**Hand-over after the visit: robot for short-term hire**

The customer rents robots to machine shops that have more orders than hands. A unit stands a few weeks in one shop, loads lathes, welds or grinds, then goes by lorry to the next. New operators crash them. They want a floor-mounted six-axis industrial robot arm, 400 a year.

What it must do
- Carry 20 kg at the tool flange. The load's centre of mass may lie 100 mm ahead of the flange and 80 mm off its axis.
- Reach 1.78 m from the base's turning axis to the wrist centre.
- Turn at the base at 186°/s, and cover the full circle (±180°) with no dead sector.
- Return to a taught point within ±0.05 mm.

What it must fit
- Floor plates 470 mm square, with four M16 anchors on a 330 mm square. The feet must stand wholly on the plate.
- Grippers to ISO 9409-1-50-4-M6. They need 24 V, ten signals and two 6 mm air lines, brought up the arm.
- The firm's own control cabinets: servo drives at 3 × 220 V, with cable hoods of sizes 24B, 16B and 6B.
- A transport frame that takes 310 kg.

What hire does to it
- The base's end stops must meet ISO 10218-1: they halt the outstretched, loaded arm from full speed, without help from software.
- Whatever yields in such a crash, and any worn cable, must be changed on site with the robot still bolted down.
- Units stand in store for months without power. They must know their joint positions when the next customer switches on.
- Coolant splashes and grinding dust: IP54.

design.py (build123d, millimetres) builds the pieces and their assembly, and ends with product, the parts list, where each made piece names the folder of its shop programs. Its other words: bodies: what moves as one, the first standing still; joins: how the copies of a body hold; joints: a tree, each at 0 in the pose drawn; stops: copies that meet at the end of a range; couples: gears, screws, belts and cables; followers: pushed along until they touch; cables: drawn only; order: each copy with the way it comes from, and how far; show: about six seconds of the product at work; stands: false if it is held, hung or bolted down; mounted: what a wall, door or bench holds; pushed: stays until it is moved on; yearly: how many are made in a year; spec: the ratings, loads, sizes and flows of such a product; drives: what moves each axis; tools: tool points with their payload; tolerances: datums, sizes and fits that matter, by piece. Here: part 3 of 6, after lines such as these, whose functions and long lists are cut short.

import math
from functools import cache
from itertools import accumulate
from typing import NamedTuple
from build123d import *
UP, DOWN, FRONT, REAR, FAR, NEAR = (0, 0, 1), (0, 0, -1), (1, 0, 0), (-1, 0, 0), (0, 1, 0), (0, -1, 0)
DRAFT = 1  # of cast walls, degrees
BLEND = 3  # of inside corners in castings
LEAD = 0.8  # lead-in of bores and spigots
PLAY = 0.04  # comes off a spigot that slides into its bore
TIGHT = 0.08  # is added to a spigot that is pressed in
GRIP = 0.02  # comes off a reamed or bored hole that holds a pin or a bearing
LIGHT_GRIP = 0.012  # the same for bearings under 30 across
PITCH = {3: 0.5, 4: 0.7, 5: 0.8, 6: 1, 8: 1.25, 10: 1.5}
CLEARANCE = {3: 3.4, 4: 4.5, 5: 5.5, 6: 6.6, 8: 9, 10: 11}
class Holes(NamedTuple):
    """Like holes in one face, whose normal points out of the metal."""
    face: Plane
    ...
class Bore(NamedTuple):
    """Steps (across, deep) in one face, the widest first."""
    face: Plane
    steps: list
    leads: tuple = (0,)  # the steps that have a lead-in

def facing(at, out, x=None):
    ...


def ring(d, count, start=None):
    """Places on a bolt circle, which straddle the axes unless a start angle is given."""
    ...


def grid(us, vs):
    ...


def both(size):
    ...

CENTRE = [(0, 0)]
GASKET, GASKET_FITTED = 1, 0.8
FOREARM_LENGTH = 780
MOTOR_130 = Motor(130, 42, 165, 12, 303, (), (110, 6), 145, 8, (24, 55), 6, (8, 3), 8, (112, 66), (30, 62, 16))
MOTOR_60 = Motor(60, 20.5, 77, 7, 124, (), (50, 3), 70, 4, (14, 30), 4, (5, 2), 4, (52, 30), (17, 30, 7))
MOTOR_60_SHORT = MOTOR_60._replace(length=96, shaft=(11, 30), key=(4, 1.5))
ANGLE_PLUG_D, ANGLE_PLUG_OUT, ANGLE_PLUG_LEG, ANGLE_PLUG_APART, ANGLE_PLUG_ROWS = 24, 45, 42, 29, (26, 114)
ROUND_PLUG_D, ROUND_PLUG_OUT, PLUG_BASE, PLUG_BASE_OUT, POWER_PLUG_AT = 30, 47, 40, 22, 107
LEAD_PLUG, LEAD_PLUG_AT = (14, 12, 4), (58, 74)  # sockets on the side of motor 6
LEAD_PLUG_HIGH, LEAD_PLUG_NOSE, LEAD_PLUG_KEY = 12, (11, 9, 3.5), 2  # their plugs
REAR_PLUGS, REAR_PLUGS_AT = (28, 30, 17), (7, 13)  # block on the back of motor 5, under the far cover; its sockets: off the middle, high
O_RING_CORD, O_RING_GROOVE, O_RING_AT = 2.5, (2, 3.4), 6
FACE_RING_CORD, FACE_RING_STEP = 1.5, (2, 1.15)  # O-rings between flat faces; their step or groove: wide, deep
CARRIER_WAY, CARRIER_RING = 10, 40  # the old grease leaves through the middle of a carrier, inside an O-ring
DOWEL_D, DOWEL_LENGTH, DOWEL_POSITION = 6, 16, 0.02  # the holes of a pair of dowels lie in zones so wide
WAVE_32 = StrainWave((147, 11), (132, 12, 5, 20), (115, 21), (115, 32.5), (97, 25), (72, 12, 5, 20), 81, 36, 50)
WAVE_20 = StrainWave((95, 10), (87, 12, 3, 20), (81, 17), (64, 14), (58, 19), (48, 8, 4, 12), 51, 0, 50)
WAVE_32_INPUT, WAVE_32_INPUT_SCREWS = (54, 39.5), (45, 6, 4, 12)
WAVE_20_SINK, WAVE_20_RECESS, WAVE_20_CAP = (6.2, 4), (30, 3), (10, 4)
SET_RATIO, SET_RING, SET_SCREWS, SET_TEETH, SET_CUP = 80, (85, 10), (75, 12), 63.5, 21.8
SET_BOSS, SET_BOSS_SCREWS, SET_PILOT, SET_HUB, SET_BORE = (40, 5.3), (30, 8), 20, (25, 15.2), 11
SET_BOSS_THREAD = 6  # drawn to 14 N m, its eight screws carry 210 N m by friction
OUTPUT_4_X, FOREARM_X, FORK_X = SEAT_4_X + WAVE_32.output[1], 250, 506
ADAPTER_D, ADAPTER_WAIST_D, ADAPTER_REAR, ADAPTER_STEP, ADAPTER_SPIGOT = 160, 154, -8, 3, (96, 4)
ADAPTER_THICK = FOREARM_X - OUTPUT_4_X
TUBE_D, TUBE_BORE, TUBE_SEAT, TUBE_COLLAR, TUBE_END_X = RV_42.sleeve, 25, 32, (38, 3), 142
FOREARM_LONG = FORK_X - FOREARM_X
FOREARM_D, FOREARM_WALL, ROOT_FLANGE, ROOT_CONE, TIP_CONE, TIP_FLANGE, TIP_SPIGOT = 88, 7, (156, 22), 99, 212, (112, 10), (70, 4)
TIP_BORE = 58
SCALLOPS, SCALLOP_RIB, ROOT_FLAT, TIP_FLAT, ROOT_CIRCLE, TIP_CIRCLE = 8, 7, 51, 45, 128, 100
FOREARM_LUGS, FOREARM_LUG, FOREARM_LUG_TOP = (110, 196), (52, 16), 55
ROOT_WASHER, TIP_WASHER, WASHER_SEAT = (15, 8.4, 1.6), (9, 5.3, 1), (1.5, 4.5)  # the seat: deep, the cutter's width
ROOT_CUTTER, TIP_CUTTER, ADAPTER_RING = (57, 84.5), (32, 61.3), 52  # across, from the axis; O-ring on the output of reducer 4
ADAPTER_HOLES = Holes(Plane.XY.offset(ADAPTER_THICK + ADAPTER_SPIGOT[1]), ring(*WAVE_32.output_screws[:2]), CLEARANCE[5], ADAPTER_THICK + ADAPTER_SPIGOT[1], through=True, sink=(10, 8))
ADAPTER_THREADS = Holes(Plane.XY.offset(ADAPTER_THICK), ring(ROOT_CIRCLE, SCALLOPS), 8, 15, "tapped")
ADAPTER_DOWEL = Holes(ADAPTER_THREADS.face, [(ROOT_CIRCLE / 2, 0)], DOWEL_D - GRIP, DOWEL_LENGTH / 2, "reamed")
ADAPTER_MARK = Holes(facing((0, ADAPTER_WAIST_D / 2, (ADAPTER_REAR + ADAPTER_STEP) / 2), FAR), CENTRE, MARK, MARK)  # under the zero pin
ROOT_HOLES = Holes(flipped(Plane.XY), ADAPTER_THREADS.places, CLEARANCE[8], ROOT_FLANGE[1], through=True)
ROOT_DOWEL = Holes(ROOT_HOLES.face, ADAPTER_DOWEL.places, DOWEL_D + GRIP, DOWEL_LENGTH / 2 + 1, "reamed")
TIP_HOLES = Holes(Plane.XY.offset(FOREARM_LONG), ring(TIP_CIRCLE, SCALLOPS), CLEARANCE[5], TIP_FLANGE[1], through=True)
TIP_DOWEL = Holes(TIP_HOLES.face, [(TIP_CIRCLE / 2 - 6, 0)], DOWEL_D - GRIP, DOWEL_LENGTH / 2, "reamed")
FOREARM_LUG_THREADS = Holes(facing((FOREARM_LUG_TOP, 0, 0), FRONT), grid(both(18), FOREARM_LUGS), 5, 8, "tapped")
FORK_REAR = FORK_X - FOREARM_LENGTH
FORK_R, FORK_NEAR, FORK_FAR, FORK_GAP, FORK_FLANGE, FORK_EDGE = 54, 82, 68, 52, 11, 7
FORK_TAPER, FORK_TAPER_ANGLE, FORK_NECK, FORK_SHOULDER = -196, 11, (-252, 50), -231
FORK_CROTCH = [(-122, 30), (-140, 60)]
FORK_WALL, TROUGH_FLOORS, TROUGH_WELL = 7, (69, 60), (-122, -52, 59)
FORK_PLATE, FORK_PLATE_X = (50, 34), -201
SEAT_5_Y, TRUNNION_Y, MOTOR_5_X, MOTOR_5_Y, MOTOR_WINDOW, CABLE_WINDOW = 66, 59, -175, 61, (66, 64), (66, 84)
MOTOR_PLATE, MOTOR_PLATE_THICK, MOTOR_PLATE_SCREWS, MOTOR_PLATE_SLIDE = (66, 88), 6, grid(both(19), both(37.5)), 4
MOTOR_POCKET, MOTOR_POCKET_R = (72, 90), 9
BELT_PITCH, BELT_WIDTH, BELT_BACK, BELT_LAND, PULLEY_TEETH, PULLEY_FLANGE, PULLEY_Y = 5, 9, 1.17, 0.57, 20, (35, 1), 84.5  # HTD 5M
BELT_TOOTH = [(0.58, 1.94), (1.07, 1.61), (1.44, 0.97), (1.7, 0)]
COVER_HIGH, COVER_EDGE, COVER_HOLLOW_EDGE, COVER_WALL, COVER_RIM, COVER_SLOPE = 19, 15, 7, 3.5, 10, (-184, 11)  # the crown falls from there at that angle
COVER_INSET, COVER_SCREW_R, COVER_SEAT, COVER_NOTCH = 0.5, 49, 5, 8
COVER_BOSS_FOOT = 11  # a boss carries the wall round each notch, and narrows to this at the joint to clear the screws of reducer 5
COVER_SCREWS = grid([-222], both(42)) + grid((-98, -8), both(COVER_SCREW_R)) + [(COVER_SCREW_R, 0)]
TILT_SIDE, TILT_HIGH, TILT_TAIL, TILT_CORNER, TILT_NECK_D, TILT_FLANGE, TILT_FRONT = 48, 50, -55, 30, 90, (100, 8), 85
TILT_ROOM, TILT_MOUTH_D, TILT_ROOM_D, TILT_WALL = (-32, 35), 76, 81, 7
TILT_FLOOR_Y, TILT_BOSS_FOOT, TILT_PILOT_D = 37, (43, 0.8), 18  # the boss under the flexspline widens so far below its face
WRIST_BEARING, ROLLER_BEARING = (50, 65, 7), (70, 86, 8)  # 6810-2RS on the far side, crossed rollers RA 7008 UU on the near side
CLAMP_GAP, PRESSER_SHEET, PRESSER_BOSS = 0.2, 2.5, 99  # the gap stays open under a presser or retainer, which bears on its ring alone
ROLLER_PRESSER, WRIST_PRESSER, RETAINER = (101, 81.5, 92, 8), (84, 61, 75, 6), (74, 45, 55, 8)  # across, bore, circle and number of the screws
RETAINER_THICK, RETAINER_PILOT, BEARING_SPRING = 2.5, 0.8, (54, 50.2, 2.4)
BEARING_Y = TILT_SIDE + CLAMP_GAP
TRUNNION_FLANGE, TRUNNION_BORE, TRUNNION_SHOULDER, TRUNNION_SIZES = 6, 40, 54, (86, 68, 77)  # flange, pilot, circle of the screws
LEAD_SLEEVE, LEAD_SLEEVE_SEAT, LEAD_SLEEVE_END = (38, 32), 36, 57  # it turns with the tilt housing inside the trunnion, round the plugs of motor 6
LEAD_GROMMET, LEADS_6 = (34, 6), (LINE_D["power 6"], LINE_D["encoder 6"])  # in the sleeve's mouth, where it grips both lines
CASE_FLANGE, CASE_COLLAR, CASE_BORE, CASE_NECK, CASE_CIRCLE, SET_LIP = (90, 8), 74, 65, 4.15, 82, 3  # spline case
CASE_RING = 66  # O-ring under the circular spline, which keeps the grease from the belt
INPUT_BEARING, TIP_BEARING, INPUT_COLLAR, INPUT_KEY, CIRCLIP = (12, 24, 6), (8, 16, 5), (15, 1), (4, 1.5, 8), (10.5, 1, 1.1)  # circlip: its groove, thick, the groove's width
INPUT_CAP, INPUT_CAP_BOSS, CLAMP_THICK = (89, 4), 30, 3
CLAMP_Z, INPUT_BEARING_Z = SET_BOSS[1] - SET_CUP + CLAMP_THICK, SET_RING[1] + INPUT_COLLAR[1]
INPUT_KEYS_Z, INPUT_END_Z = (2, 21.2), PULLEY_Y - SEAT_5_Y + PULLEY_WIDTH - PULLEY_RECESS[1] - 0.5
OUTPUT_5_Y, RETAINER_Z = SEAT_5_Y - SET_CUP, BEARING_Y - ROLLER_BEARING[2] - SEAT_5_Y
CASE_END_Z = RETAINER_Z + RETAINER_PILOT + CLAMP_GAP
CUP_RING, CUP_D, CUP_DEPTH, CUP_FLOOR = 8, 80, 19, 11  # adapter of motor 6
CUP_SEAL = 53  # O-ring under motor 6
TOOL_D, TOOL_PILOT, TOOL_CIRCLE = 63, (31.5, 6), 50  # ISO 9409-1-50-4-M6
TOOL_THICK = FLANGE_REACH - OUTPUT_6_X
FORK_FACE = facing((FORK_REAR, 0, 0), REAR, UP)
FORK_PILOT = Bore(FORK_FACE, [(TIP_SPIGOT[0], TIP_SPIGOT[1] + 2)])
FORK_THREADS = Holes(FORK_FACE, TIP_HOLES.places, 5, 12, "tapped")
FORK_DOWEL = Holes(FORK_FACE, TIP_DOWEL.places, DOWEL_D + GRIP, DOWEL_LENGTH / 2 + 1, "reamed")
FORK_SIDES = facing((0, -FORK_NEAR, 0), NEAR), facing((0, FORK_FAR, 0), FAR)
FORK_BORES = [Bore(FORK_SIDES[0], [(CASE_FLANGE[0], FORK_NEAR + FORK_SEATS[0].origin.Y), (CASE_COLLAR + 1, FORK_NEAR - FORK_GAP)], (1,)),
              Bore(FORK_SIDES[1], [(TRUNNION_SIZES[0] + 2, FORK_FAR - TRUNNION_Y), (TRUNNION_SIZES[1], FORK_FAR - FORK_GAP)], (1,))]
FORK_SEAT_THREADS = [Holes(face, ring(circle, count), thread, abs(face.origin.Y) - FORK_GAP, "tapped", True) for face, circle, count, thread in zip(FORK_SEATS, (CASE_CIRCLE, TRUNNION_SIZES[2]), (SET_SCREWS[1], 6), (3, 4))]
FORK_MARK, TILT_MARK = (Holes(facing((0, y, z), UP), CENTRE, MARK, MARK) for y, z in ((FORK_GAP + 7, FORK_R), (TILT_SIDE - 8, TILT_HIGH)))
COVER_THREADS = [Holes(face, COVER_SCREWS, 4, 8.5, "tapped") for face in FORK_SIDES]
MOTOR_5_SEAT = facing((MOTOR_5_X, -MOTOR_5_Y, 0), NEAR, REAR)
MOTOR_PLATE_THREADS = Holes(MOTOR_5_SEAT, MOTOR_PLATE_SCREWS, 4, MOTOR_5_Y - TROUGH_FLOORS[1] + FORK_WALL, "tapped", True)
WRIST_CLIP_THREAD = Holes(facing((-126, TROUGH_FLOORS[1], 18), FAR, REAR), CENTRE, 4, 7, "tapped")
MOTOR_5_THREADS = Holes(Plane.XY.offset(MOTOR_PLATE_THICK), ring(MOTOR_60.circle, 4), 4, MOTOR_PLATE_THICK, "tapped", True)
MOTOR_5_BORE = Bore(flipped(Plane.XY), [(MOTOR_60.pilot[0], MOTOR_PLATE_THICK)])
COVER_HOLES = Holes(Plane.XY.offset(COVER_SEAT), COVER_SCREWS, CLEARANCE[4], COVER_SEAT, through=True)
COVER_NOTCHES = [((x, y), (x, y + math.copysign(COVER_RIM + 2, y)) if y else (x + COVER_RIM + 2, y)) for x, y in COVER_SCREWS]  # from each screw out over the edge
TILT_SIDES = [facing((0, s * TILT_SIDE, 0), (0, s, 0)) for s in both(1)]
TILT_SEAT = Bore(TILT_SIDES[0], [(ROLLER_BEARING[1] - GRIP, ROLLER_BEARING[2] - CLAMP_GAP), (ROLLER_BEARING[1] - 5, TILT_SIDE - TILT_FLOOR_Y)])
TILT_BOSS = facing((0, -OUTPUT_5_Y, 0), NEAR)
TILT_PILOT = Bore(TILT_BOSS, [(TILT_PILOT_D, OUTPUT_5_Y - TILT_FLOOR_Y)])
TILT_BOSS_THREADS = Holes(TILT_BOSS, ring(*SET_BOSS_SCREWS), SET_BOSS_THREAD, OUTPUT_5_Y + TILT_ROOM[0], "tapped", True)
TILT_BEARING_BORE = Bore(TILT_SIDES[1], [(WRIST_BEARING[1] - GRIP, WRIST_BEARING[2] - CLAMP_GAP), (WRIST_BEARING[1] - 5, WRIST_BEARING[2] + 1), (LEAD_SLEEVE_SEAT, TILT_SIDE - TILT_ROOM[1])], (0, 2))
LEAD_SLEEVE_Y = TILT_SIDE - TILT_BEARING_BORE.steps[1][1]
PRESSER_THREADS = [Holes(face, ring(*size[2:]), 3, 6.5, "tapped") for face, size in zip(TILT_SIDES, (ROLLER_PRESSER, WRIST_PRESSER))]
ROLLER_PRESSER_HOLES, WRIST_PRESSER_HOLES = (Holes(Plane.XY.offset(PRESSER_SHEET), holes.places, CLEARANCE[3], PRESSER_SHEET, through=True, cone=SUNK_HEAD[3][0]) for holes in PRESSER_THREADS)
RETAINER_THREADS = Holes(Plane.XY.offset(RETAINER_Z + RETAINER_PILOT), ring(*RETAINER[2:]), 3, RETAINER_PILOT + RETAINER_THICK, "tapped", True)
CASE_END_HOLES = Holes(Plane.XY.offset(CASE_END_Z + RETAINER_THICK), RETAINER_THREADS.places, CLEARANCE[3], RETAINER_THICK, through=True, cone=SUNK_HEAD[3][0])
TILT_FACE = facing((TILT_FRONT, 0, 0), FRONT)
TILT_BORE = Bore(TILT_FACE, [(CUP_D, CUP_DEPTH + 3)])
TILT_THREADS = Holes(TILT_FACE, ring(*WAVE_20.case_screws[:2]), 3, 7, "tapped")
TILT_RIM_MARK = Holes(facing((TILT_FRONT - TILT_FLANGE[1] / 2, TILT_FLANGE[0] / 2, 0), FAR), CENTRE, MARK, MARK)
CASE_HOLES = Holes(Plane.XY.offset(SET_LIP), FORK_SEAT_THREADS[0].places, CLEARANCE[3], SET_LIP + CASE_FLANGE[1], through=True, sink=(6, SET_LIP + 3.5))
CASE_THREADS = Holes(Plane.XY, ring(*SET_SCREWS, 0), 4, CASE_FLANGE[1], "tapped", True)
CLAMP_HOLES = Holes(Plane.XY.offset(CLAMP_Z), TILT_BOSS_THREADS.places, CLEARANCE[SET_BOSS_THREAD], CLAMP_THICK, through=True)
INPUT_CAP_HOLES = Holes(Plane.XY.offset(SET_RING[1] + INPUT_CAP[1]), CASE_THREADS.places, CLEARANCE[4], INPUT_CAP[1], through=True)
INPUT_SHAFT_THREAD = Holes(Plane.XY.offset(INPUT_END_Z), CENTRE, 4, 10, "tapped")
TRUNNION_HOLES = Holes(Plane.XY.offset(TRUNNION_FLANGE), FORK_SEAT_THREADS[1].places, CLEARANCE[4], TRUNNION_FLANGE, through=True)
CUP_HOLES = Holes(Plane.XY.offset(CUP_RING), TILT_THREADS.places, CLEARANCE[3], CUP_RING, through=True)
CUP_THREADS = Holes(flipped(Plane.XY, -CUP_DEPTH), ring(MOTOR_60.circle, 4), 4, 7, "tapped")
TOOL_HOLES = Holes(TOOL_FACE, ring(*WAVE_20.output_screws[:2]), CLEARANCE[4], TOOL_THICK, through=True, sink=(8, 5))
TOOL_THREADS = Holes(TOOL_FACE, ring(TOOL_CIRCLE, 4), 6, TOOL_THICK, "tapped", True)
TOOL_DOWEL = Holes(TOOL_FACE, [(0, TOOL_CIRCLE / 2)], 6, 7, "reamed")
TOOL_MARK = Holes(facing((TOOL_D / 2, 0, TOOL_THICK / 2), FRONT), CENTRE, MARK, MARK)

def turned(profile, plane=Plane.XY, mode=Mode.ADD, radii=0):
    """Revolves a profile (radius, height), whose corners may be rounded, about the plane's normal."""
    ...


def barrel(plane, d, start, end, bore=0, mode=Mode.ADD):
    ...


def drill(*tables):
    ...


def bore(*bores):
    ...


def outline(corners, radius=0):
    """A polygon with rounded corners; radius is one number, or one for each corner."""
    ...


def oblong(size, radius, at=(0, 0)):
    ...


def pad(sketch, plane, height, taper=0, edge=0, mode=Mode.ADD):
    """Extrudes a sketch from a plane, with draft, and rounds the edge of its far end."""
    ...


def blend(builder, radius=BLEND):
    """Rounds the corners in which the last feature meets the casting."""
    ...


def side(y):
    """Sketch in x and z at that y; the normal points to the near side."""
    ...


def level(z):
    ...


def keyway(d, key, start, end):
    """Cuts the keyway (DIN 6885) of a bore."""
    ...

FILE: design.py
# ================================================================ forearm
def adapter_profile():
    """z = 0 bears on the output of reducer 4."""
    r, waist, spigot, top = ADAPTER_D / 2, ADAPTER_WAIST_D / 2, (ADAPTER_SPIGOT[0] - PLAY) / 2, ADAPTER_THICK + ADAPTER_SPIGOT[1]
    seat, clear, tube = WAVE_32.output[0] / 2, WAVE_32.front[0] / 2 + 1, TUBE_SEAT / 2
    step, deep = ADAPTER_RING / 2 + FACE_RING_CORD, FACE_RING_STEP[1]
    return [(clear, ADAPTER_REAR), (waist - 0.5, ADAPTER_REAR), (waist, ADAPTER_REAR + 0.5), (waist, ADAPTER_STEP), (r - 0.5, ADAPTER_STEP), (r, ADAPTER_STEP + 0.5), (r, ADAPTER_THICK - 0.5), (r - 0.5, ADAPTER_THICK),
            (spigot, ADAPTER_THICK), (spigot, top - LEAD), (spigot - LEAD, top), (tube + LEAD, top), (tube, top - LEAD), (tube, deep), (step, deep), (step, 0), (seat, 0), (seat, LEAD - 3), (seat + LEAD, -3), (clear, -3)]


def make_forearm_adapter():
    with BuildPart() as adapter:
        turned(adapter_profile())
        drill(ADAPTER_HOLES, ADAPTER_THREADS, ADAPTER_DOWEL, ADAPTER_MARK)
    return adapter.part


def tube_profile():
    """z = 0 is the collar's underside."""
    r, inner, seat, (collar, thick) = TUBE_D / 2, TUBE_BORE / 2, (TUBE_SEAT + TIGHT) / 2, TUBE_COLLAR
    held, end = -ADAPTER_THICK - ADAPTER_SPIGOT[1] + 2, TUBE_END_X - FOREARM_X - ADAPTER_SPIGOT[1]
    return [(inner + 0.5, end), (r - 0.6, end), (r, end + 1.5), (r, held - 2), (seat, held), (seat, 0), (collar / 2, 0), (collar / 2, thick), (inner + 1.5, thick), (inner, thick - 1.5), (inner, end + 0.5)]


def make_cable_tube():
    with BuildPart() as tube:
        turned(tube_profile())
    return tube.part


def scallop(flat):
    """The section of a pocket between two ribs, open outward."""
    a, far = math.pi / SCALLOPS, ROOT_FLANGE[0] / 2 + 5
    right = [(x, x * math.tan(a) - SCALLOP_RIB / 2 / math.cos(a)) for x in (flat, far)]
    return outline(right + [(x, -y) for x, y in right[::-1]], [5, 0, 0, 5])


@cache
def forearm_body():
    """The forearm as the mould shapes it."""
    r, root, tip, end = FOREARM_D / 2, ROOT_FLANGE[0] / 2, TIP_FLANGE[0] / 2, FOREARM_LONG
    with BuildPart() as body:
        turned([(0, 0), (root, 0), (root, ROOT_FLANGE[1] - 1), (root - 2, ROOT_FLANGE[1] + 2), (r + 2, ROOT_CONE - 6), (r, ROOT_CONE), (r, TIP_CONE), (tip - 3, end - TIP_FLANGE[1] - 2), (tip, end - TIP_FLANGE[1] + 1), (tip, end), (0, end)])
        for k in range(SCALLOPS):
            plane = Plane.XY.rotated((0, 0, 360 * (k + 0.5) / SCALLOPS))
            pad(scallop(ROOT_FLAT), plane.offset(ROOT_CONE), ROOT_FLANGE[1] - ROOT_CONE, 0, BLEND, Mode.SUBTRACT)
            pad(scallop(TIP_FLAT), plane.offset(TIP_CONE), end - TIP_FLANGE[1] - TIP_CONE, mode=Mode.SUBTRACT)
        for z in FOREARM_LUGS:
            pad(oblong(FOREARM_LUG, FOREARM_LUG[1] / 2, (0, z)), FOREARM_LUG_THREADS.face.offset(-22), 22, DRAFT, 2)
            blend(body, 2)
    return body.part


def forearm_bore():
    """The cored way through the forearm."""
    r, tip = FOREARM_D / 2 - FOREARM_WALL, TIP_BORE / 2
    return [(ROOT_FLAT - FOREARM_WALL, 0), (ROOT_FLAT - FOREARM_WALL, ROOT_CONE - 40), (r, ROOT_CONE), (r, FOREARM_LONG - 26), (tip, FOREARM_LONG - 12), (tip, FOREARM_LONG + TIP_SPIGOT[1])]


def washer_seats():
    """For each flange: the disc cutter, and the heights between which it cuts."""
    (deep, wide), root, tip = WASHER_SEAT, ROOT_FLANGE[1], FOREARM_LONG - TIP_FLANGE[1]
    return [(ROOT_CUTTER, root - deep, root - deep + wide), (TIP_CUTTER, tip + deep - wide, tip + deep)]


def make_forearm():
    spigot, end = (TIP_SPIGOT[0] - PLAY) / 2, FOREARM_LONG + TIP_SPIGOT[1]
    with BuildPart() as forearm:
        add(forearm_body())
        turned([(0, FOREARM_LONG), (spigot, FOREARM_LONG), (spigot, end - LEAD), (spigot - LEAD, end), (0, end)])
        turned([(0, 0), *forearm_bore(), (0, end)], mode=Mode.SUBTRACT)
        bore(Bore(ROOT_HOLES.face, [(ADAPTER_SPIGOT[0], ADAPTER_SPIGOT[1] + 1)]))
        drill(ROOT_HOLES, ROOT_DOWEL, TIP_HOLES, TIP_DOWEL, FOREARM_LUG_THREADS)
        for (d, r), low, high in washer_seats():
            with BuildSketch(level(low)), Locations(*ring(2 * r, SCALLOPS)):
                Circle(d / 2)
            extrude(amount=high - low, mode=Mode.SUBTRACT)
    return forearm.part


# ================================================================ wrist
def lozenge(inset, rear, corner=0, front=None):
    """The side view of fork, troughs and covers: round at the wrist centre, tapered at the rear."""
    r, fall = FORK_R - inset, math.tan(math.radians(FORK_TAPER_ANGLE))
    upper = [(rear, r - (FORK_TAPER - rear) * fall), (FORK_TAPER, r), *(front or [(0, r)])]
    radii = [corner, 100, *([corner] * len(front) if front else [0])]
    with BuildSketch() as sketch:
        add(outline(upper + [(x, -z) for x, z in upper[::-1]], radii + radii[::-1]))
        if not front:
            Circle(r)
    return sketch.sketch


@cache
def fork_body():
    """The fork as the mould shapes it."""
    start, (neck, waist), r = FORK_REAR + FORK_FLANGE - 2, FORK_NECK, TIP_FLANGE[0] / 2
    flare = neck + 1.5 * (FORK_SHOULDER - neck)  # it runs on past the side faces
    halves = [[(start - 10, s * (waist - 5)), (neck, s * waist), *((x, s * (waist + 1.5 * (wide - waist))) for x in (flare, FORK_R + 5))] for s, wide in ((-1, FORK_NEAR), (1, FORK_FAR))]
    crotch = [(x, -z) for x, z in FORK_CROTCH[::-1]] + FORK_CROTCH
    with BuildPart() as body:
        extrude(outline(halves[0] + halves[1][::-1], [0, 20, 0, 0, 0, 0, 20, 0]), FORK_R + 2, taper=DRAFT, both=True)
        extrude(Plane.XZ * lozenge(0, start), 2 * FORK_NEAR, both=True, mode=Mode.INTERSECT)
        fillet([e for e in body.edges() if start + 1 < e.center().X < flare - 1 and min(abs(v.Z) for v in e.vertices()) > 1 and e.bounding_box().size.X > 1], FORK_EDGE)
        pad(oblong((2 * FOREARM_LENGTH, 4 * FORK_R), 0), side(FORK_FAR), FORK_FAR + FORK_NEAR, mode=Mode.INTERSECT)
        with BuildPart(mode=Mode.SUBTRACT) as slot:
            extrude(Plane.XZ * outline(crotch + [(2 * FORK_R, z) for _, z in (crotch[-1], crotch[0])], [0, 25, 25, 0, 0, 0]), FORK_GAP, both=True)
            fillet([e for e in slot.edges() if e.bounding_box().max.X < FORK_CROTCH[0][0] + 1 and e.bounding_box().size.Y < 1], 6)
        blend(body, 2)
        turned([(0, 0), (r, 0), (r, 2 - FORK_FLANGE), (r - 2, -FORK_FLANGE), (r - 4, -FORK_FLANGE - 6), (r - 12, -FORK_FLANGE - 18), (0, -FORK_FLANGE - 18)], FORK_FACE)
        pad(oblong(FORK_PLATE, 4, (FORK_PLATE_X, 0)), level(FORK_R - 6), 8, 5)
        pad(oblong((FORK_PLATE[0] - 8, FORK_PLATE[1] - 8), 2, (FORK_PLATE_X, 0)), level(FORK_R + 2), -1.5, 10, mode=Mode.SUBTRACT)
    return body.part


@cache
def fork_room():
    """The root's hollow, the troughs under the covers and the ways between them."""
    inner, rear = TROUGH_FLOORS[1] - FORK_WALL, FORK_SHOULDER + COVER_RIM + 4
    (x0, z0), (x1, _) = FORK_CROTCH
    with BuildPart() as room:
        pad(lozenge(FORK_WALL, rear - 12, 8, [(x1 - 2, FORK_R - FORK_WALL), (x0 - FORK_WALL - 1, z0 - 4)]), side(inner), 2 * inner)
        fillet(room.edges().filter_by(Plane.XZ), BLEND)
        barrel(FORK_FACE, TIP_SPIGOT[0] - 6, FORK_REAR - rear, 0)
        pad(oblong(MOTOR_WINDOW, 4, (MOTOR_5_X, 0)), side(0), FORK_NEAR)
        pad(oblong(CABLE_WINDOW, 4, (MOTOR_5_X, 0)), side(0), -FORK_FAR)
        for (face, (_, (d, deep)), _), outer, floor in zip(FORK_BORES, (FORK_NEAR, FORK_FAR), TROUGH_FLOORS):
            pad(lozenge(COVER_RIM + 1, rear, 10), face, floor - outer, 0, BLEND)
            barrel(face, d - 6, -deep - 12, 0)
        start, end, floor = TROUGH_WELL
        pad(oblong((end - start, 2 * (FORK_R - COVER_RIM) - 6), 8, ((start + end) / 2, 0)), FORK_SIDES[0], floor - FORK_NEAR, 0, 3)
    return room.part


def make_fork():
    with BuildPart() as fork:
        add(fork_body())
        add(fork_room(), mode=Mode.SUBTRACT)
        pad(oblong(MOTOR_POCKET, MOTOR_POCKET_R), MOTOR_5_SEAT, FORK_NEAR - MOTOR_5_Y, mode=Mode.SUBTRACT)
        bore(FORK_PILOT, *FORK_BORES)
        drill(FORK_THREADS, FORK_DOWEL, *FORK_SEAT_THREADS, *COVER_THREADS, MOTOR_PLATE_THREADS, WRIST_CLIP_THREAD, FORK_MARK)
    return fork.part


def cover_end(inset):
    """What rounds a side cover off at its rear."""
    return oblong((FOREARM_LENGTH, 2 * FORK_R + 4 - 2 * inset), 22 - inset, (FORK_SHOULDER + 1 + inset + FOREARM_LENGTH / 2, 0))


def cover_crown(inset, wall, edge):
    """The outside of a side cover, or with inset and wall its hollow."""
    (knee, angle), top = COVER_SLOPE, COVER_HIGH - wall
    slope = [(x, top + (x - knee) * math.tan(math.radians(angle))) for x in (FORK_REAR, FORK_R + 5)] + [(FORK_R + 5, -COVER_HIGH), (FORK_REAR, -COVER_HIGH)]
    with BuildPart() as crown:
        pad(lozenge(inset, FORK_REAR), Plane.XY, top, 2 * DRAFT, edge)
        extrude(Plane.XZ * outline(slope), FORK_R, both=True, mode=Mode.INTERSECT)
        pad(cover_end(inset), Plane.XY, COVER_HIGH, 3 * DRAFT, mode=Mode.INTERSECT)
    return crown.part


@cache
def cover_hollow():
    """The room under a side cover, with a boss behind each screw's notch."""
    r = COVER_NOTCH / 2 + COVER_WALL
    top = r + (COVER_HIGH - COVER_SEAT) * math.tan(math.radians(2 * DRAFT))
    with BuildPart() as hollow:
        add(cover_crown(COVER_RIM, COVER_WALL, COVER_HOLLOW_EDGE))
        for screw in COVER_SCREWS:
            turned([(0, 0), (COVER_BOSS_FOOT / 2, 0), (r, COVER_SEAT), (top, COVER_HIGH), (0, COVER_HIGH)], facing((*screw, 0), UP), Mode.SUBTRACT)
    return hollow.part


@cache
def cover_body():
    """A side cover as the pattern shapes it."""
    with BuildPart() as body:
        add(cover_crown(COVER_INSET, 0, COVER_EDGE))
        add(cover_hollow(), mode=Mode.SUBTRACT)
    return body.part


def make_side_cover():
    with BuildPart() as cover:
        add(cover_body())
        with BuildSketch(COVER_HOLES.face):
            for screw, mouth in COVER_NOTCHES:
                SlotArc(Edge.make_line(screw, mouth), COVER_NOTCH)
        extrude(amount=COVER_HIGH, mode=Mode.SUBTRACT)
        drill(COVER_HOLES)
    return cover.part


def gasket_flat():
    with BuildSketch() as flat:
        for inset, mode in (COVER_INSET, Mode.ADD), (COVER_RIM + 1, Mode.SUBTRACT):
            add(lozenge(inset, FORK_REAR) & cover_end(inset), mode=mode)
        with Locations(*COVER_SCREWS):
            Circle(CLEARANCE[4] / 2, mode=Mode.SUBTRACT)
    return flat.sketch


def make_cover_gasket():
    with BuildPart() as gasket:
        extrude(gasket_flat(), GASKET)
    return gasket.part


def motor_plate_flat():
    with BuildSketch() as flat:
        RectangleRounded(*MOTOR_PLATE, 8)
        with Locations(*MOTOR_PLATE_SCREWS):  # slots, to tension the belt
            SlotCenterToCenter(MOTOR_PLATE_SLIDE, CLEARANCE[4], mode=Mode.SUBTRACT)
    return flat.sketch


def make_motor_plate():
    with BuildPart() as plate:
        extrude(motor_plate_flat(), MOTOR_PLATE_THICK)
        bore(MOTOR_5_BORE)
        drill(MOTOR_5_THREADS)
    return plate.part


def trunnion_profile():
    """z = 0 bears on the fork; the journal points down."""
    flange, pilot, journal, inner = TRUNNION_SIZES[0] / 2, (TRUNNION_SIZES[1] - PLAY) / 2, (WRIST_BEARING[0] - PLAY / 2) / 2, TRUNNION_BORE / 2
    wall, shoulder, end = FORK_GAP + 1 - TRUNNION_Y, BEARING_Y + BEARING_SPRING[2] - TRUNNION_Y, BEARING_Y - WRIST_BEARING[2] - TRUNNION_Y
    return [(inner + 1, end), (journal - LEAD, end), (journal, end + LEAD), (journal, shoulder), (TRUNNION_SHOULDER / 2, shoulder), (TRUNNION_SHOULDER / 2, wall), (pilot - LEAD, wall), (pilot, wall + LEAD), (pilot, 0),
            (flange, 0), (flange, TRUNNION_FLANGE), (inner + 12, TRUNNION_FLANGE), (inner, TRUNNION_FLANGE - 12), (inner, end + 1)]


def make_trunnion():
    with BuildPart() as trunnion:
        turned(trunnion_profile())
        drill(TRUNNION_HOLES)
    return trunnion.part


def spline_case_profile():
    """z = 0 carries the circular spline; the flange sits in the fork, and the journal in the crossed roller bearing. The rim in its end takes the retainer's screws."""
    r, seat, inner, journal, collar = (CASE_FLANGE[0] - PLAY) / 2, SET_RING[0] / 2, CASE_BORE / 2, (ROLLER_BEARING[0] - PLAY / 2) / 2, CASE_COLLAR / 2
    under, shoulder, end, rim = -CASE_FLANGE[1], BEARING_Y - SEAT_5_Y, CASE_END_Z, RETAINER[1] / 2
    neck, floor = under - CASE_NECK, end + RETAINER_THICK
    step, deep = CASE_RING / 2 + FACE_RING_CORD, FACE_RING_STEP[1]
    return [(rim, end), (journal - LEAD, end), (journal, end + LEAD), (journal, shoulder), (collar, shoulder), (collar, neck), (journal, neck), (journal, under), (r - LEAD, under), (r, under + LEAD), (r, SET_LIP),
            (seat + 0.5, SET_LIP), (seat, SET_LIP - 0.5), (seat, 0), (step, 0), (step, -deep), (inner, -deep), (inner, floor), (rim, floor)]


def make_spline_case():
    with BuildPart() as case:
        turned(spline_case_profile())
        drill(CASE_HOLES, CASE_THREADS, CASE_END_HOLES)
    return case.part


def retainer_profile():
    """It draws the roller bearing's inner ring against the collar of the spline case."""
    r, inner, pilot, low, top = RETAINER[0] / 2, RETAINER[1] / 2, (ROLLER_BEARING[0] - 2 * PLAY) / 2, RETAINER_Z - RETAINER_THICK, RETAINER_Z + RETAINER_PILOT
    return [(inner, top), (pilot - 0.3, top), (pilot, top - 0.3), (pilot, RETAINER_Z), (r, RETAINER_Z), (r, low), (inner, low)]


def make_bearing_retainer():
    with BuildPart() as retainer:
        turned(retainer_profile())
        drill(RETAINER_THREADS)
    return retainer.part


def presser_flat(size):
    with BuildSketch() as flat:
        Circle(size[0] / 2)
        Circle(size[1] / 2, mode=Mode.SUBTRACT)
    return flat.sketch


def make_roller_presser():
    with BuildPart() as presser:
        extrude(presser_flat(ROLLER_PRESSER), PRESSER_SHEET)
        drill(ROLLER_PRESSER_HOLES)
    return presser.part


def make_bearing_presser():
    with BuildPart() as presser:
        extrude(presser_flat(WRIST_PRESSER), PRESSER_SHEET)
        drill(WRIST_PRESSER_HOLES)
    return presser.part


def lead_sleeve_profile():
    """z = 0 is the shoulder that bears on the tilt housing."""
    r, inner, seat, mouth = LEAD_SLEEVE[0] / 2, LEAD_SLEEVE[1] / 2, (LEAD_SLEEVE_SEAT + TIGHT) / 2, LEAD_GROMMET[0] / 2
    end, top = TILT_ROOM[1] - LEAD_SLEEVE_Y, LEAD_SLEEVE_END - LEAD_SLEEVE_Y
    return [(inner + 0.5, end), (seat - 0.5, end), (seat, end + 0.5), (seat, 0), (r, 0), (r, top), (mouth + 0.5, top), (mouth, top - 0.5), (mouth, top - LEAD_GROMMET[1]), (inner, top - LEAD_GROMMET[1]), (inner, end + 0.5)]


def make_lead_sleeve():
    with BuildPart() as sleeve:
        turned(lead_sleeve_profile())
    return sleeve.part


def spline_clamp_profile():
    """It presses the flexspline on to the tilt housing, centres the two, and holds the bearing of the input shaft's tip."""
    r, pilot, seat, under, floor = SET_BOSS[0] / 2, (SET_PILOT - PLAY / 2) / 2, (TIP_BEARING[1] - LIGHT_GRIP) / 2, CLAMP_Z - CLAMP_THICK, CLAMP_Z - TIP_BEARING[2]
    nose, step, end = (TILT_PILOT_D - PLAY / 2) / 2, 0.5 - SET_CUP, TILT_FLOOR_Y - SEAT_5_Y + 1
    return [(0, end), (nose - 0.5, end), (nose, end + 0.5), (nose, step), (pilot - 0.5, step), (pilot, step + 0.5), (pilot, under), (r - 0.5, under), (r, under + 0.5), (r, CLAMP_Z),
            (seat + 0.5, CLAMP_Z), (seat, CLAMP_Z - 0.5), (seat, floor), (seat - 1.5, floor), (seat - 1.5, floor - 1), (0, floor - 1)]


def make_spline_clamp():
    with BuildPart() as clamp:
        turned(spline_clamp_profile())
        drill(CLAMP_HOLES)
    return clamp.part


def input_shaft_profile():
    """The wave generator sits between collar and circlip; the pulley draws the bearing against the collar's other side."""
    tip, r, collar, journal = (TIP_BEARING[0] - PLAY / 2) / 2, (SET_BORE - PLAY / 2) / 2, INPUT_COLLAR[0] / 2, (INPUT_BEARING[0] - PLAY / 2) / 2
    end, shoulder, hub, groove = CLAMP_Z - TIP_BEARING[2] + 0.5, CLAMP_Z + 0.1, SET_RING[1] - SET_HUB[1], CIRCLIP[0] / 2
    return [(0, end), (tip - 0.5, end), (tip, end + 0.5), (tip, shoulder), (r - 0.5, shoulder), (r, shoulder + 1), (r, hub - CIRCLIP[2]), (groove, hub - CIRCLIP[2]), (groove, hub), (r, hub), (r, SET_RING[1]), (collar, SET_RING[1]),
            (collar, INPUT_BEARING_Z), (journal, INPUT_BEARING_Z), (journal, INPUT_END_Z - 0.3), (journal - 0.3, INPUT_END_Z), (0, INPUT_END_Z)]


def key_seats():
    """The floor of each key's seat in the input shaft."""
    return [facing((d / 2 + INPUT_KEY[1] - INPUT_KEY[0], 0, z), FRONT) for d, z in zip((SET_BORE, INPUT_BEARING[0]), INPUT_KEYS_Z)]


def make_input_shaft():
    wide, _, long = INPUT_KEY
    with BuildPart() as shaft:
        turned(input_shaft_profile())
        for floor in key_seats():
            pad(oblong((wide, long), wide / 2), floor, wide, mode=Mode.SUBTRACT)
        drill(INPUT_SHAFT_THREAD)
    return shaft.part


def input_cap_profile():
    """It is centred by the circular spline and laid on it with flange sealant; its sealed bearing shuts the grease in."""
    r, skirt, boss, seat, face = INPUT_CAP[0] / 2, SET_RING[0] / 2, INPUT_CAP_BOSS / 2, (INPUT_BEARING[1] - LIGHT_GRIP) / 2, SET_RING[1]
    low, top, shoulder = face - SET_LIP, face + INPUT_CAP[1], INPUT_BEARING_Z + INPUT_BEARING[2]
    return [(r, low), (skirt + 0.5, low), (skirt, low + 0.5), (skirt, face), (CASE_BORE / 2, face), (CASE_BORE / 2, INPUT_BEARING_Z), (seat + 0.5, INPUT_BEARING_Z), (seat, INPUT_BEARING_Z + 0.5), (seat, shoulder),
            (seat - 1.5, shoulder), (seat - 1.5, shoulder + 1), (boss, shoulder + 1), (boss, top), (r - 0.5, top), (r, top - 0.5)]


def make_input_cap():
    with BuildPart() as cap:
        turned(input_cap_profile())
        drill(INPUT_CAP_HOLES)
    return cap.part


@cache
def tilt_body():
    """The tilt housing as the pattern shapes it."""
    neck, flange = TILT_NECK_D / 2, TILT_FLANGE[0] / 2
    upper = [(TILT_TAIL + 3, TILT_HIGH), (22, TILT_HIGH), (50, TILT_HIGH - 22)]
    profile = outline([(TILT_TAIL, 0)] + upper + [(52, 0)] + [(x, -z) for x, z in upper[::-1]], [0, TILT_CORNER, 35, 15, 0, 15, 35, TILT_CORNER])
    with BuildPart() as body:
        extrude(Plane.XZ * profile, TILT_SIDE, both=True)
        chamfer([e for e in body.edges() if abs(e.center().Y) > TILT_SIDE - 0.1], 4)
        barrel(TILT_SIDES[0], PRESSER_BOSS, -5, 0)
        turned([(0, -65), (neck, -65), (neck, -30), (flange - 2, -TILT_FLANGE[1] - 4), (flange, -TILT_FLANGE[1] - 2), (flange, 0), (0, 0)], TILT_FACE)
    return body.part


@cache
def tilt_room():
    """The room of motor 6, open to the front and to the trunnion."""
    mouth, r, depth = TILT_MOUTH_D / 2, TILT_ROOM_D / 2, TILT_TAIL + TILT_WALL - TILT_FRONT
    with BuildPart() as room:
        turned([(0, 0), (mouth, 0), (mouth, -CUP_DEPTH), (r, -CUP_DEPTH - 2), (r, depth + 18), (r - 7.5, depth + 7), (r - 17.5, depth), (0, depth)], TILT_FACE)
        for y in TILT_ROOM:
            pad(oblong((2 * TILT_HIGH + 10, 2 * TILT_HIGH), 0, (-5, 0)), side(y), math.copysign(10, -y), mode=Mode.SUBTRACT)
        barrel(TILT_SIDES[1], LEAD_SLEEVE_SEAT - 6, -TILT_SIDE, 0)
    return room.part


def make_tilt_housing():
    with BuildPart() as housing:
        add(tilt_body())
        add(tilt_room(), mode=Mode.SUBTRACT)
        bore(TILT_SEAT, TILT_BEARING_BORE, TILT_BORE)
        barrel(TILT_BOSS, SET_BOSS[0], TILT_FLOOR_Y - OUTPUT_5_Y, 0)
        barrel(TILT_BOSS, TILT_BOSS_FOOT[0], TILT_FLOOR_Y - OUTPUT_5_Y, -TILT_BOSS_FOOT[1])
        bore(TILT_PILOT)
        drill(TILT_BOSS_THREADS, *PRESSER_THREADS, TILT_THREADS, TILT_MARK, TILT_RIM_MARK)
    return housing.part


def cup_profile():
    """z = 0 bears on the tilt housing; reducer 6 sits in the top, motor 6 under the floor."""
    r, cup, seat, pilot, floor = TILT_FLANGE[0] / 2, (CUP_D - PLAY) / 2, WAVE_20.rear[0] / 2, MOTOR_60.pilot[0] / 2, CUP_FLOOR - CUP_DEPTH
    return [(pilot + 0.5, -CUP_DEPTH), (cup - LEAD, -CUP_DEPTH), (cup, LEAD - CUP_DEPTH), (cup, 0), (r, 0), (r, CUP_RING - 1), (r - 1, CUP_RING), (seat + LEAD, CUP_RING), (seat, CUP_RING - LEAD), (seat, floor), (pilot, floor), (pilot, 0.5 - CUP_DEPTH)]


def make_motor_cup():
    with BuildPart() as cup:
        turned(cup_profile())
        barrel(CUP_THREADS.face, CUP_SEAL + 2 * FACE_RING_STEP[0], -FACE_RING_STEP[1], 0, CUP_SEAL, Mode.SUBTRACT)
        drill(CUP_HOLES, CUP_THREADS)
    return cup.part


def tool_flange_profile():
    """z = 0 bears on the output of reducer 6."""
    r, spigot, pilot, floor, deep = (TOOL_D - PLAY / 2) / 2, (WAVE_20_RECESS[0] - PLAY) / 2, TOOL_PILOT[0] / 2, TOOL_THICK - TOOL_PILOT[1], WAVE_20_RECESS[1] - 0.5
    return [(0, -deep), (spigot - 0.5, -deep), (spigot, 0.5 - deep), (spigot, 0), (r, 0), (r, TOOL_THICK - LEAD), (r - LEAD, TOOL_THICK), (pilot + 0.5, TOOL_THICK), (pilot, TOOL_THICK - 0.5), (pilot, floor), (0, floor)]

def make_tool_flange():
    with BuildPart() as flange:
        turned(tool_flange_profile())
        drill(TOOL_HOLES, TOOL_THREADS, TOOL_DOWEL, TOOL_MARK)
    return flange.part


# ================================================================ bought
def motor_bays(motor):
    """Depths at which the stator's room begins and ends, the rear wall ends, the brake ends and the encoder's room ends."""
    total, wide = motor.length + (motor.cap[1] if motor.cap else 0), motor.bearing[2]
    stator_end = round(0.6 * total)
    return wide + 5, stator_end, stator_end + wide + 2, stator_end + wide + 2 + round(0.14 * total), total - 3


def motor_plugs(motor):
    """Where the cables enter, and the way that each plug looks: power, encoder, brake."""
    out = motor.side / 2
    if motor.side == MOTOR_130.side:
        x, (high, low) = out + ANGLE_PLUG_OUT - ANGLE_PLUG_D / 2, (row - motor.length + ANGLE_PLUG_LEG for row in ANGLE_PLUG_ROWS)
        return [((x, ANGLE_PLUG_APART / 2, low), UP), ((x, ANGLE_PLUG_APART / 2, high), UP), ((x, -ANGLE_PLUG_APART / 2, low), UP)]
    if motor.cap:
        return [((out + ROUND_PLUG_OUT, 0, z), FRONT) for z in (-POWER_PLUG_AT, -motor.length - motor.cap[1] / 2)]
    if motor == MOTOR_60:
        return [((x, REAR_PLUGS[1] / 2, -motor.length - REAR_PLUGS_AT[1]), FAR) for x in both(REAR_PLUGS_AT[0])]
    return [((out + LEAD_PLUG[2], 0, -z), FRONT) for z in LEAD_PLUG_AT]


def plug_nose(k, grip=0):
    """The section with which a plug of motor 6 enters its socket; each of the two has its keyway at another place."""
    wide, deep, _ = LEAD_PLUG_NOSE
    return oblong((wide + grip, deep + grip), 1) - oblong((LEAD_PLUG_KEY,) * 2, 0, (both(LEAD_PLUG_KEY)[k], deep / 2))


def make_lead_plug(k):
    """z = 0 bears on the socket."""
    with BuildPart() as plug:
        pad(oblong(LEAD_PLUG[:2], 2), Plane.XY, LEAD_PLUG_HIGH, 0, 1)
        pad(plug_nose(k, TIGHT), Plane.XY, -LEAD_PLUG_NOSE[2])
    return plug.part


@cache
def make_motor_frame(motor):
    half, (shaft, outer, wide), room = motor.side / 2, motor.bearing, motor.stator[0] / 2
    front, stator_end, wall_end, brake_end, end = motor_bays(motor)
    with BuildPart() as frame:
        pad(oblong((motor.side,) * 2, 0), Plane.XY, -motor.length)
        barrel(Plane.XY, motor.corner, -motor.length, 0, mode=Mode.INTERSECT)
        for u, v in grid(both(motor.notch + half / 2), both(motor.notch + half / 2)):
            pad(oblong((half, half), motor.screw, (u, v)), level(-motor.flange), -motor.length, mode=Mode.SUBTRACT)
        turned([(0, 0), ((motor.pilot[0] - PLAY) / 2, 0), ((motor.pilot[0] - PLAY) / 2, motor.pilot[1] - 0.5), (motor.pilot[0] / 2 - 0.5, motor.pilot[1]), (0, motor.pilot[1])])
        drill(Holes(Plane.XY, ring(motor.circle, 4), CLEARANCE[motor.screw], motor.flange, through=True))
        if motor.side == MOTOR_130.side:
            for y, row in grid(both(ANGLE_PLUG_APART / 2), ANGLE_PLUG_ROWS):
                barrel(facing((half, y, row - motor.length), FRONT), ANGLE_PLUG_D, 0, ANGLE_PLUG_OUT + 1)
                barrel(facing((half + ANGLE_PLUG_OUT - ANGLE_PLUG_D / 2, y, row - motor.length), UP), ANGLE_PLUG_D - 2, 0, ANGLE_PLUG_LEG)
        elif motor.cap:
            barrel(level(-motor.length), motor.cap[0], -motor.cap[1], 0)
            for (at, _), base in zip(motor_plugs(motor), ((PLUG_BASE, PLUG_BASE), (PLUG_BASE - 8, motor.cap[1] - 1))):
                plug = facing((half, 0, at[2]), FRONT)
                pad(oblong(base, 3), plug.offset(-15), PLUG_BASE_OUT + 15)
                barrel(plug, min(ROUND_PLUG_D, base[1] - 2), 0, ROUND_PLUG_OUT)
        elif motor == MOTOR_60:
            pad(oblong(REAR_PLUGS[:2], 2), level(-motor.length), -REAR_PLUGS[2])
        else:
            for k, (at, out) in enumerate(motor_plugs(motor)):
                pad(oblong(LEAD_PLUG[:2], 2), facing(at, out), -LEAD_PLUG[2] - 1)
                pad(plug_nose(k), facing(at, out), -LEAD_PLUG_NOSE[2], mode=Mode.SUBTRACT)
        gap, small = shaft / 2 + 0.3, 0.65 * room
        turned([(0, motor.pilot[1]), (gap, motor.pilot[1]), (gap, -3), (outer / 2, -3), (outer / 2, -3 - wide), (outer / 2 - 2, -3 - wide), (outer / 2 - 2, -front), (room, -front), (room, -stator_end), (outer / 2 - 2, -stator_end),
                (outer / 2 - 2, -stator_end - 1), (outer / 2, -stator_end - 1), (outer / 2, 1 - wall_end), (outer / 2 - 2, 1 - wall_end), (outer / 2 - 2, -wall_end), (room, -wall_end), (room, -brake_end), (small, -brake_end), (small, -end), (0, -end)], mode=Mode.SUBTRACT)
    return frame.part


@cache
def make_motor_stator(motor):
    front, end = motor_bays(motor)[:2]
    r, inner, coil = motor.stator[0] / 2, motor.stator[1] / 2, motor.side / 8
    with BuildPart() as stator:
        turned([(inner + 2, -front - 1), (r - 3, -front - 1), (r - 3, -front - coil), (r, -front - coil), (r, coil - end), (r - 3, coil - end), (r - 3, 1 - end), (inner + 2, 1 - end), (inner + 2, coil - end), (inner, coil - end),
                (inner, -front - coil), (inner + 2, -front - coil)])
    return stator.part


def keyed_end(motor, start, end):
    """A shaft's end with its parallel key (DIN 6885)."""
    r = (motor.shaft[0] - PLAY / 2) / 2
    turned([(0, start), (r, start), (r, end - 0.5), (r - 0.5, end), (0, end)])
    pad(oblong((motor.key[0] - PLAY / 2, end - start - 4), (motor.key[0] - PLAY / 2) / 2, (0, (start + end) / 2)), Plane.YZ.offset(r - 2), 2 + motor.key[1])


def end_thread(motor, end):
    return Holes(level(end), CENTRE, motor.end_screw, 2.5 * motor.end_screw, "tapped")


@cache
def make_motor_rotor(motor):
    front, stator_end, _, _, end = motor_bays(motor)
    r, core, coil = (motor.bearing[0] - PLAY) / 2, motor.stator[1] / 2 - 0.5, motor.side / 8
    with BuildPart() as rotor:
        turned([(0, motor.shoulder), (r, motor.shoulder), (r, -front - coil), (core, -front - coil), (core, coil - stator_end), (r, coil - stator_end), (r, 3 - end), (0, 3 - end)])
        keyed_end(motor, motor.shoulder, motor.shaft[1])
        drill(end_thread(motor, motor.shaft[1]))
    return rotor.part


@cache
def make_motor_bearing(motor):
    with BuildPart() as bearing:
        barrel(Plane.XY, motor.bearing[1], 0, motor.bearing[2], motor.bearing[0])
    return bearing.part


@cache
def make_motor_brake(motor):
    start, end = motor_bays(motor)[2:4]
    r, inner = motor.stator[0] / 2 - 1, motor.bearing[0] / 2 + 0.2
    with BuildPart() as brake:  # magnet body, friction disc, end plate
        turned([(inner + 3, -start), (r, -start), (r, 7 - end), (r - 4, 7 - end), (r - 4, 4 - end), (r, 4 - end), (r, 1 - end), (inner, 1 - end), (inner, 7 - end), (inner + 3, 7 - end)])
    return brake.part


@cache
def make_motor_encoder(motor):
    start, end = motor_bays(motor)[3:]
    with BuildPart() as encoder:
        barrel(Plane.XY, 0.65 * motor.stator[0], 1 - end, -start - 2, motor.bearing[0] + 0.4)
    return encoder.part


def motor_bearings(motor, place):
    return [place * Pos(0, 0, z) * make_motor_bearing(motor) for z in (-3 - motor.bearing[2], 1 - motor_bays(motor)[2])]


def cycloidal_bays(size):
    """Heights between which the discs lie, the radius of the carrier's journals and that of the pin ring."""
    return -size.rear / 3, size.output[1] - 22, size.output[0] / 2 - 6, size.output[0] / 2 + 3


def o_ring_bore(pilot):
    return pilot - 2 * O_RING_GROOVE[0]


def o_ring_groove(pilot):
    barrel(level(-O_RING_AT), pilot, *both(O_RING_GROOVE[1] / 2), o_ring_bore(pilot), Mode.SUBTRACT)


@cache
def make_cycloidal_case(size):
    (flange, thick), (pilot, deep), (low, high, _, race) = size.flange, size.pilot, cycloidal_bays(size)
    r, lip = (pilot - PLAY) / 2, size.output[0] / 2 + 0.3
    with BuildPart() as case:
        turned([(race, -deep), (r - LEAD, -deep), (r, LEAD - deep), (r, 0), (flange / 2 - 0.5, 0), (flange / 2, 0.5), (flange / 2, thick - 0.5), (flange / 2 - 0.5, thick), (r, thick), (r, size.front), (lip, size.front),
                (lip, high + 10), (race, high + 10)])
        o_ring_groove(pilot)
        with BuildSketch(level(low + 1)) as pins, PolarLocations(race, 40):
            Circle(pilot / 100)
        extrude(pins.sketch, high - low - 2)
        circle, count, thread, _ = size.case_screws
        drill(Holes(level(thick), ring(circle, count), CLEARANCE[thread], thick, through=True, sink=size.sink))
    return case.part


def carrier_threads(size):
    circle, count, thread, length = size.output_screws
    return Holes(level(size.output[1]), ring(circle, count), thread, length - size.grip + 1.5 * PITCH[thread], "tapped", True)


@cache
def make_cycloidal_carrier(size):
    (low, high, journal, _), r, top = cycloidal_bays(size), (size.output[0] - PLAY) / 2, size.output[1]
    with BuildPart() as carrier:
        turned([(0, high), (journal, high), (journal, high + 10), (r, high + 10), (r, top - LEAD), (r - LEAD, top), (0, top)])
        barrel(Plane.XY, 2 * journal, -size.rear, low)
        for place in ring(size.cranks + 8, 3):
            barrel(facing((*place, 0), UP), size.pinion - 4, low, high)
        for place in ring(size.cranks, 3, 0):
            barrel(facing((*place, 0), UP), size.pinion - 8, -size.rear, high + 6, mode=Mode.SUBTRACT)
        barrel(Plane.XY, size.pinion, -size.rear, high, mode=Mode.SUBTRACT)
        barrel(Plane.XY, CARRIER_WAY, high, top, mode=Mode.SUBTRACT)
        barrel(level(top), CARRIER_RING + 2 * O_RING_GROOVE[1], -O_RING_GROOVE[0], 0, CARRIER_RING, Mode.SUBTRACT)
        drill(carrier_threads(size), Holes(level(top), [(size.output_screws[0] / 2, 0)], DOWEL_D + GRIP, DOWEL_LENGTH / 2 + 1, "reamed"))
    return carrier.part


@cache
def make_cycloid_disc(size):
    low, high, _, race = cycloidal_bays(size)
    tip = race - size.pilot[0] / 100 - 0.2
    with BuildPart() as disc:
        with BuildSketch():
            Circle(tip)
            with PolarLocations(tip + 1.5, 39):
                Circle(size.pilot[0] / 55, mode=Mode.SUBTRACT)
            for places, d in (ring(size.cranks + 8, 3), size.pinion), (ring(size.cranks, 3, 0), size.pinion - 2), (CENTRE, size.pinion):
                with Locations(*places):
                    Circle(d / 2, mode=Mode.SUBTRACT)
        extrude(amount=(high - low) / 2 - 1)
    return disc.part


@cache
def make_crankshaft(size):
    """With its planet gear."""
    (low, high, _, _), r, planet, face = cycloidal_bays(size), size.pinion / 2 - 4, (size.cranks - size.pinion) / 2, -size.rear - 2
    with BuildPart() as crank:
        turned([(0, face - size.planets), (planet, face - size.planets), (planet, face), (r, face), (r, low), (r + 3, low), (r + 3, high), (r, high), (r, high + 6), (0, high + 6)])
    return crank.part


@cache
def make_main_bearing(size):
    journal, race = cycloidal_bays(size)[2:]
    with BuildPart() as bearing:
        turned([(journal + 0.03, 0), (race - 2, 0), (race - 0.03, 2), (race - 0.03, 9.5), (journal + 2, 9.5), (journal + 0.03, 7.5)])
    return bearing.part


def cycloid_discs(size, place):
    low, high = cycloidal_bays(size)[:2]
    return [place * Pos(0, 0, z + 0.5) * make_cycloid_disc(size) for z in (low, (low + high) / 2)]


def crankshafts(size, place):
    return [place * Pos(*at) * make_crankshaft(size) for at in ring(size.cranks, 3, 0)]


def main_bearings(size, place):
    low, high = cycloidal_bays(size)[:2]
    return [at * make_main_bearing(size) for at in (place * Pos(0, 0, low) * Rot(180, 0, 0), place * Pos(0, 0, high))]


def input_gear_end(size):
    return size.span - size.rear - 1


@cache
def make_input_gear(size):
    """Comes with its reducer; z = 0 is the motor's face."""
    motor, r, gear, end = size.motor, size.sleeve / 2, size.pinion / 2 - 0.3, input_gear_end(size)
    start, neck = motor.shoulder + 1, end - size.planets - 5
    with BuildPart() as pinion:
        turned([(motor.shaft[0] / 2, start), (r, start), (r, neck - 3), (r - 1, neck), (gear, neck), (gear, end), (CLEARANCE[motor.end_screw] / 2, end), (CLEARANCE[motor.end_screw] / 2, motor.shaft[1]), (motor.shaft[0] / 2, motor.shaft[1])])
        keyway(motor.shaft[0], motor.key, start, motor.shaft[1])
    return pinion.part


def wave_teeth(size):
    """Height of the flexspline's open end."""
    return {WAVE_32: -24, WAVE_20: -13}[size]


@cache
def make_wave_housing(size):
    """Circular spline and the outer ring of the crossed roller bearing."""
    (flange, thick), (front, high), (rear, deep), (out, top) = size.flange, size.front, size.rear, size.output
    r, room, lip = (rear - PLAY) / 2, size.spline / 2 + 0.2, out / 2 + 0.2
    wide, closed = max(room, lip), {WAVE_32: WAVE_32_INPUT[0] / 2 + 0.2, WAVE_20: room}[size]
    floor, nose = max(wave_teeth(size) - 1, -deep + 0.5), (front - PLAY) / 2
    with BuildPart() as housing:
        turned(list(dict.fromkeys([(closed, -deep), (r - LEAD, -deep), (r, LEAD - deep), (r, 0), (flange / 2, 0), (flange / 2, thick - LEAD), (flange / 2 - LEAD, thick), (nose, thick), (nose, high - LEAD), (nose - LEAD, high),
                                   (lip, high), (lip, top - 10.5), (wide, top - 10.5), (wide, top - 11.5), (room, top - 11.5), (room, floor), (closed, floor)])))
        o_ring_groove(rear)
        circle, count, thread, _ = size.case_screws
        drill(Holes(level(thick), ring(circle, count), CLEARANCE[thread], thick, through=True, sink=WAVE_20_SINK if size == WAVE_20 else ()))
    return housing.part


def wave_threads(size):
    circle, count, thread, _ = size.output_screws
    return Holes(level(size.output[1]), ring(circle, count), thread, 9.5 if size == WAVE_32 else 7.5, "tapped", True)


@cache
def make_wave_output(size):
    """Flexspline and the inner ring of the crossed roller bearing."""
    r, top, cup, end = (size.output[0] - PLAY) / 2, size.output[1], size.spline / 2, wave_teeth(size)
    with BuildPart() as output:
        turned([(0, top - 13), (cup - 0.8, top - 13), (cup - 0.8, end), (cup, end), (cup, top - 11.8), (min(r, cup) - 1, top - 11.8), (min(r, cup) - 1, top - 11), (r, top - 11), (r, top - 0.5), (r - 0.5, top), (0, top)])
        drill(wave_threads(size))
        if size.bore:
            barrel(Plane.XY, size.bore + 8.4, end, top, mode=Mode.SUBTRACT)
        if size == WAVE_20:
            barrel(level(top), WAVE_20_RECESS[0], -WAVE_20_RECESS[1], 0, mode=Mode.SUBTRACT)
            barrel(level(top), WAVE_20_CAP[0], -13, 0, mode=Mode.SUBTRACT)
    return output.part


HOLLOW_SHAFT_THREADS = Holes(facing((0, 0, -WAVE_32_INPUT[1]), DOWN), ring(*WAVE_32_INPUT_SCREWS[:2]), 4, 8, "tapped")
MOTOR_6_Z = -CUP_RING - CUP_DEPTH  # the motor's face, from reducer 6


@cache
def make_wave_generator(size):
    start = wave_teeth(size)
    with BuildPart() as generator:
        barrel(level(start), size.spline - 2, 0, 9)
        if size == WAVE_32:
            barrel(Plane.XY, WAVE_32_INPUT[0] - PLAY, -WAVE_32_INPUT[1], start)
            barrel(Plane.XY, size.bore + 8, start, size.output[1] - 1)
            barrel(Plane.XY, size.bore, -WAVE_32_INPUT[1], size.output[1], mode=Mode.SUBTRACT)
            drill(HOLLOW_SHAFT_THREADS)
        else:
            motor = MOTOR_60_SHORT
            low, end = MOTOR_6_Z + motor.shoulder + 1, MOTOR_6_Z + motor.shaft[1]
            barrel(Plane.XY, 21, low, end + 2)
            barrel(Plane.XY, motor.shaft[0], low, end, mode=Mode.SUBTRACT)
            barrel(Plane.XY, CLEARANCE[motor.end_screw], end, end + 2, mode=Mode.SUBTRACT)
            keyway(motor.shaft[0], motor.key, low, end)
    return generator.part


def make_circular_spline():
    with BuildPart() as spline:
        barrel(Plane.XY, SET_RING[0] - PLAY / 2, 0, SET_RING[1], SET_TEETH + 0.1)
        chamfer(spline.edges().filter_by(GeomType.CIRCLE).sort_by(SortBy.RADIUS)[-2:], LEAD)
        drill(Holes(level(SET_RING[1]), CASE_THREADS.places, CLEARANCE[4], SET_RING[1], through=True))
    return spline.part


def make_flexspline():
    r, wall, boss, pilot, low = SET_TEETH / 2 - 0.2, 0.75, SET_BOSS[0] / 2, SET_PILOT / 2, -SET_CUP
    with BuildPart() as cup:
        turned([(pilot, low), (boss, low), (boss, low + 0.4), (r - 3, low + 0.4), (r - 0.4, low + 3), (r - 0.4, -1), (r, 0), (r, SET_RING[1]), (r - 0.4 - wall, SET_RING[1]), (r - 0.4 - wall, low + 3.4), (r - 3.4, low + 0.4 + wall),
                (boss, low + 0.4 + wall), (boss, low + SET_BOSS[1]), (pilot, low + SET_BOSS[1])])
        drill(Holes(level(low + SET_BOSS[1]), TILT_BOSS_THREADS.places, CLEARANCE[SET_BOSS_THREAD], SET_BOSS[1], through=True))
    return cup.part


def make_set_generator():
    """Its hub is turned into the cup."""
    top, (hub, long) = SET_RING[1], SET_HUB
    with BuildPart() as generator:
        barrel(Plane.XY, 0.95 * SET_TEETH, 0.3, top, SET_BORE)
        barrel(Plane.XY, hub, top - long, top, SET_BORE)
        keyway(SET_BORE, INPUT_KEY, top - long, top)
    return generator.part


# ================================================================ bought: belt drive, seals, bearings
BELT_R = PULLEY_TEETH * BELT_PITCH / (2 * math.pi)
BELT_TEETH = PULLEY_TEETH - 2 * MOTOR_5_X // BELT_PITCH


def make_belt():
    """Pulleys at the origin and at x = MOTOR_5_X; its width is centred on z = 0."""
    run, turn = -MOTOR_5_X, math.pi * BELT_R

    def point(s, depth):
        half, s = divmod(s, run + turn)
        x, y = (s - run / 2, BELT_R - depth) if s < run else (run / 2 + (BELT_R - depth) * math.sin((s - run) / BELT_R), (BELT_R - depth) * math.cos((s - run) / BELT_R))
        return (-x if half else x) - run / 2, -y if half else y

    tooth = [(-u, h) for u, h in BELT_TOOTH[::-1]] + BELT_TOOTH
    with BuildPart() as belt:
        with BuildSketch(level(-BELT_WIDTH / 2)):
            with Locations((-run / 2, 0)):
                SlotCenterToCenter(run, 2 * (BELT_R + BELT_BACK))
            add(outline([point((k + 0.5) * BELT_PITCH + u, BELT_LAND + h) for k in range(BELT_TEETH) for u, h in tooth]), mode=Mode.SUBTRACT)
        extrude(amount=BELT_WIDTH)
    return belt.part
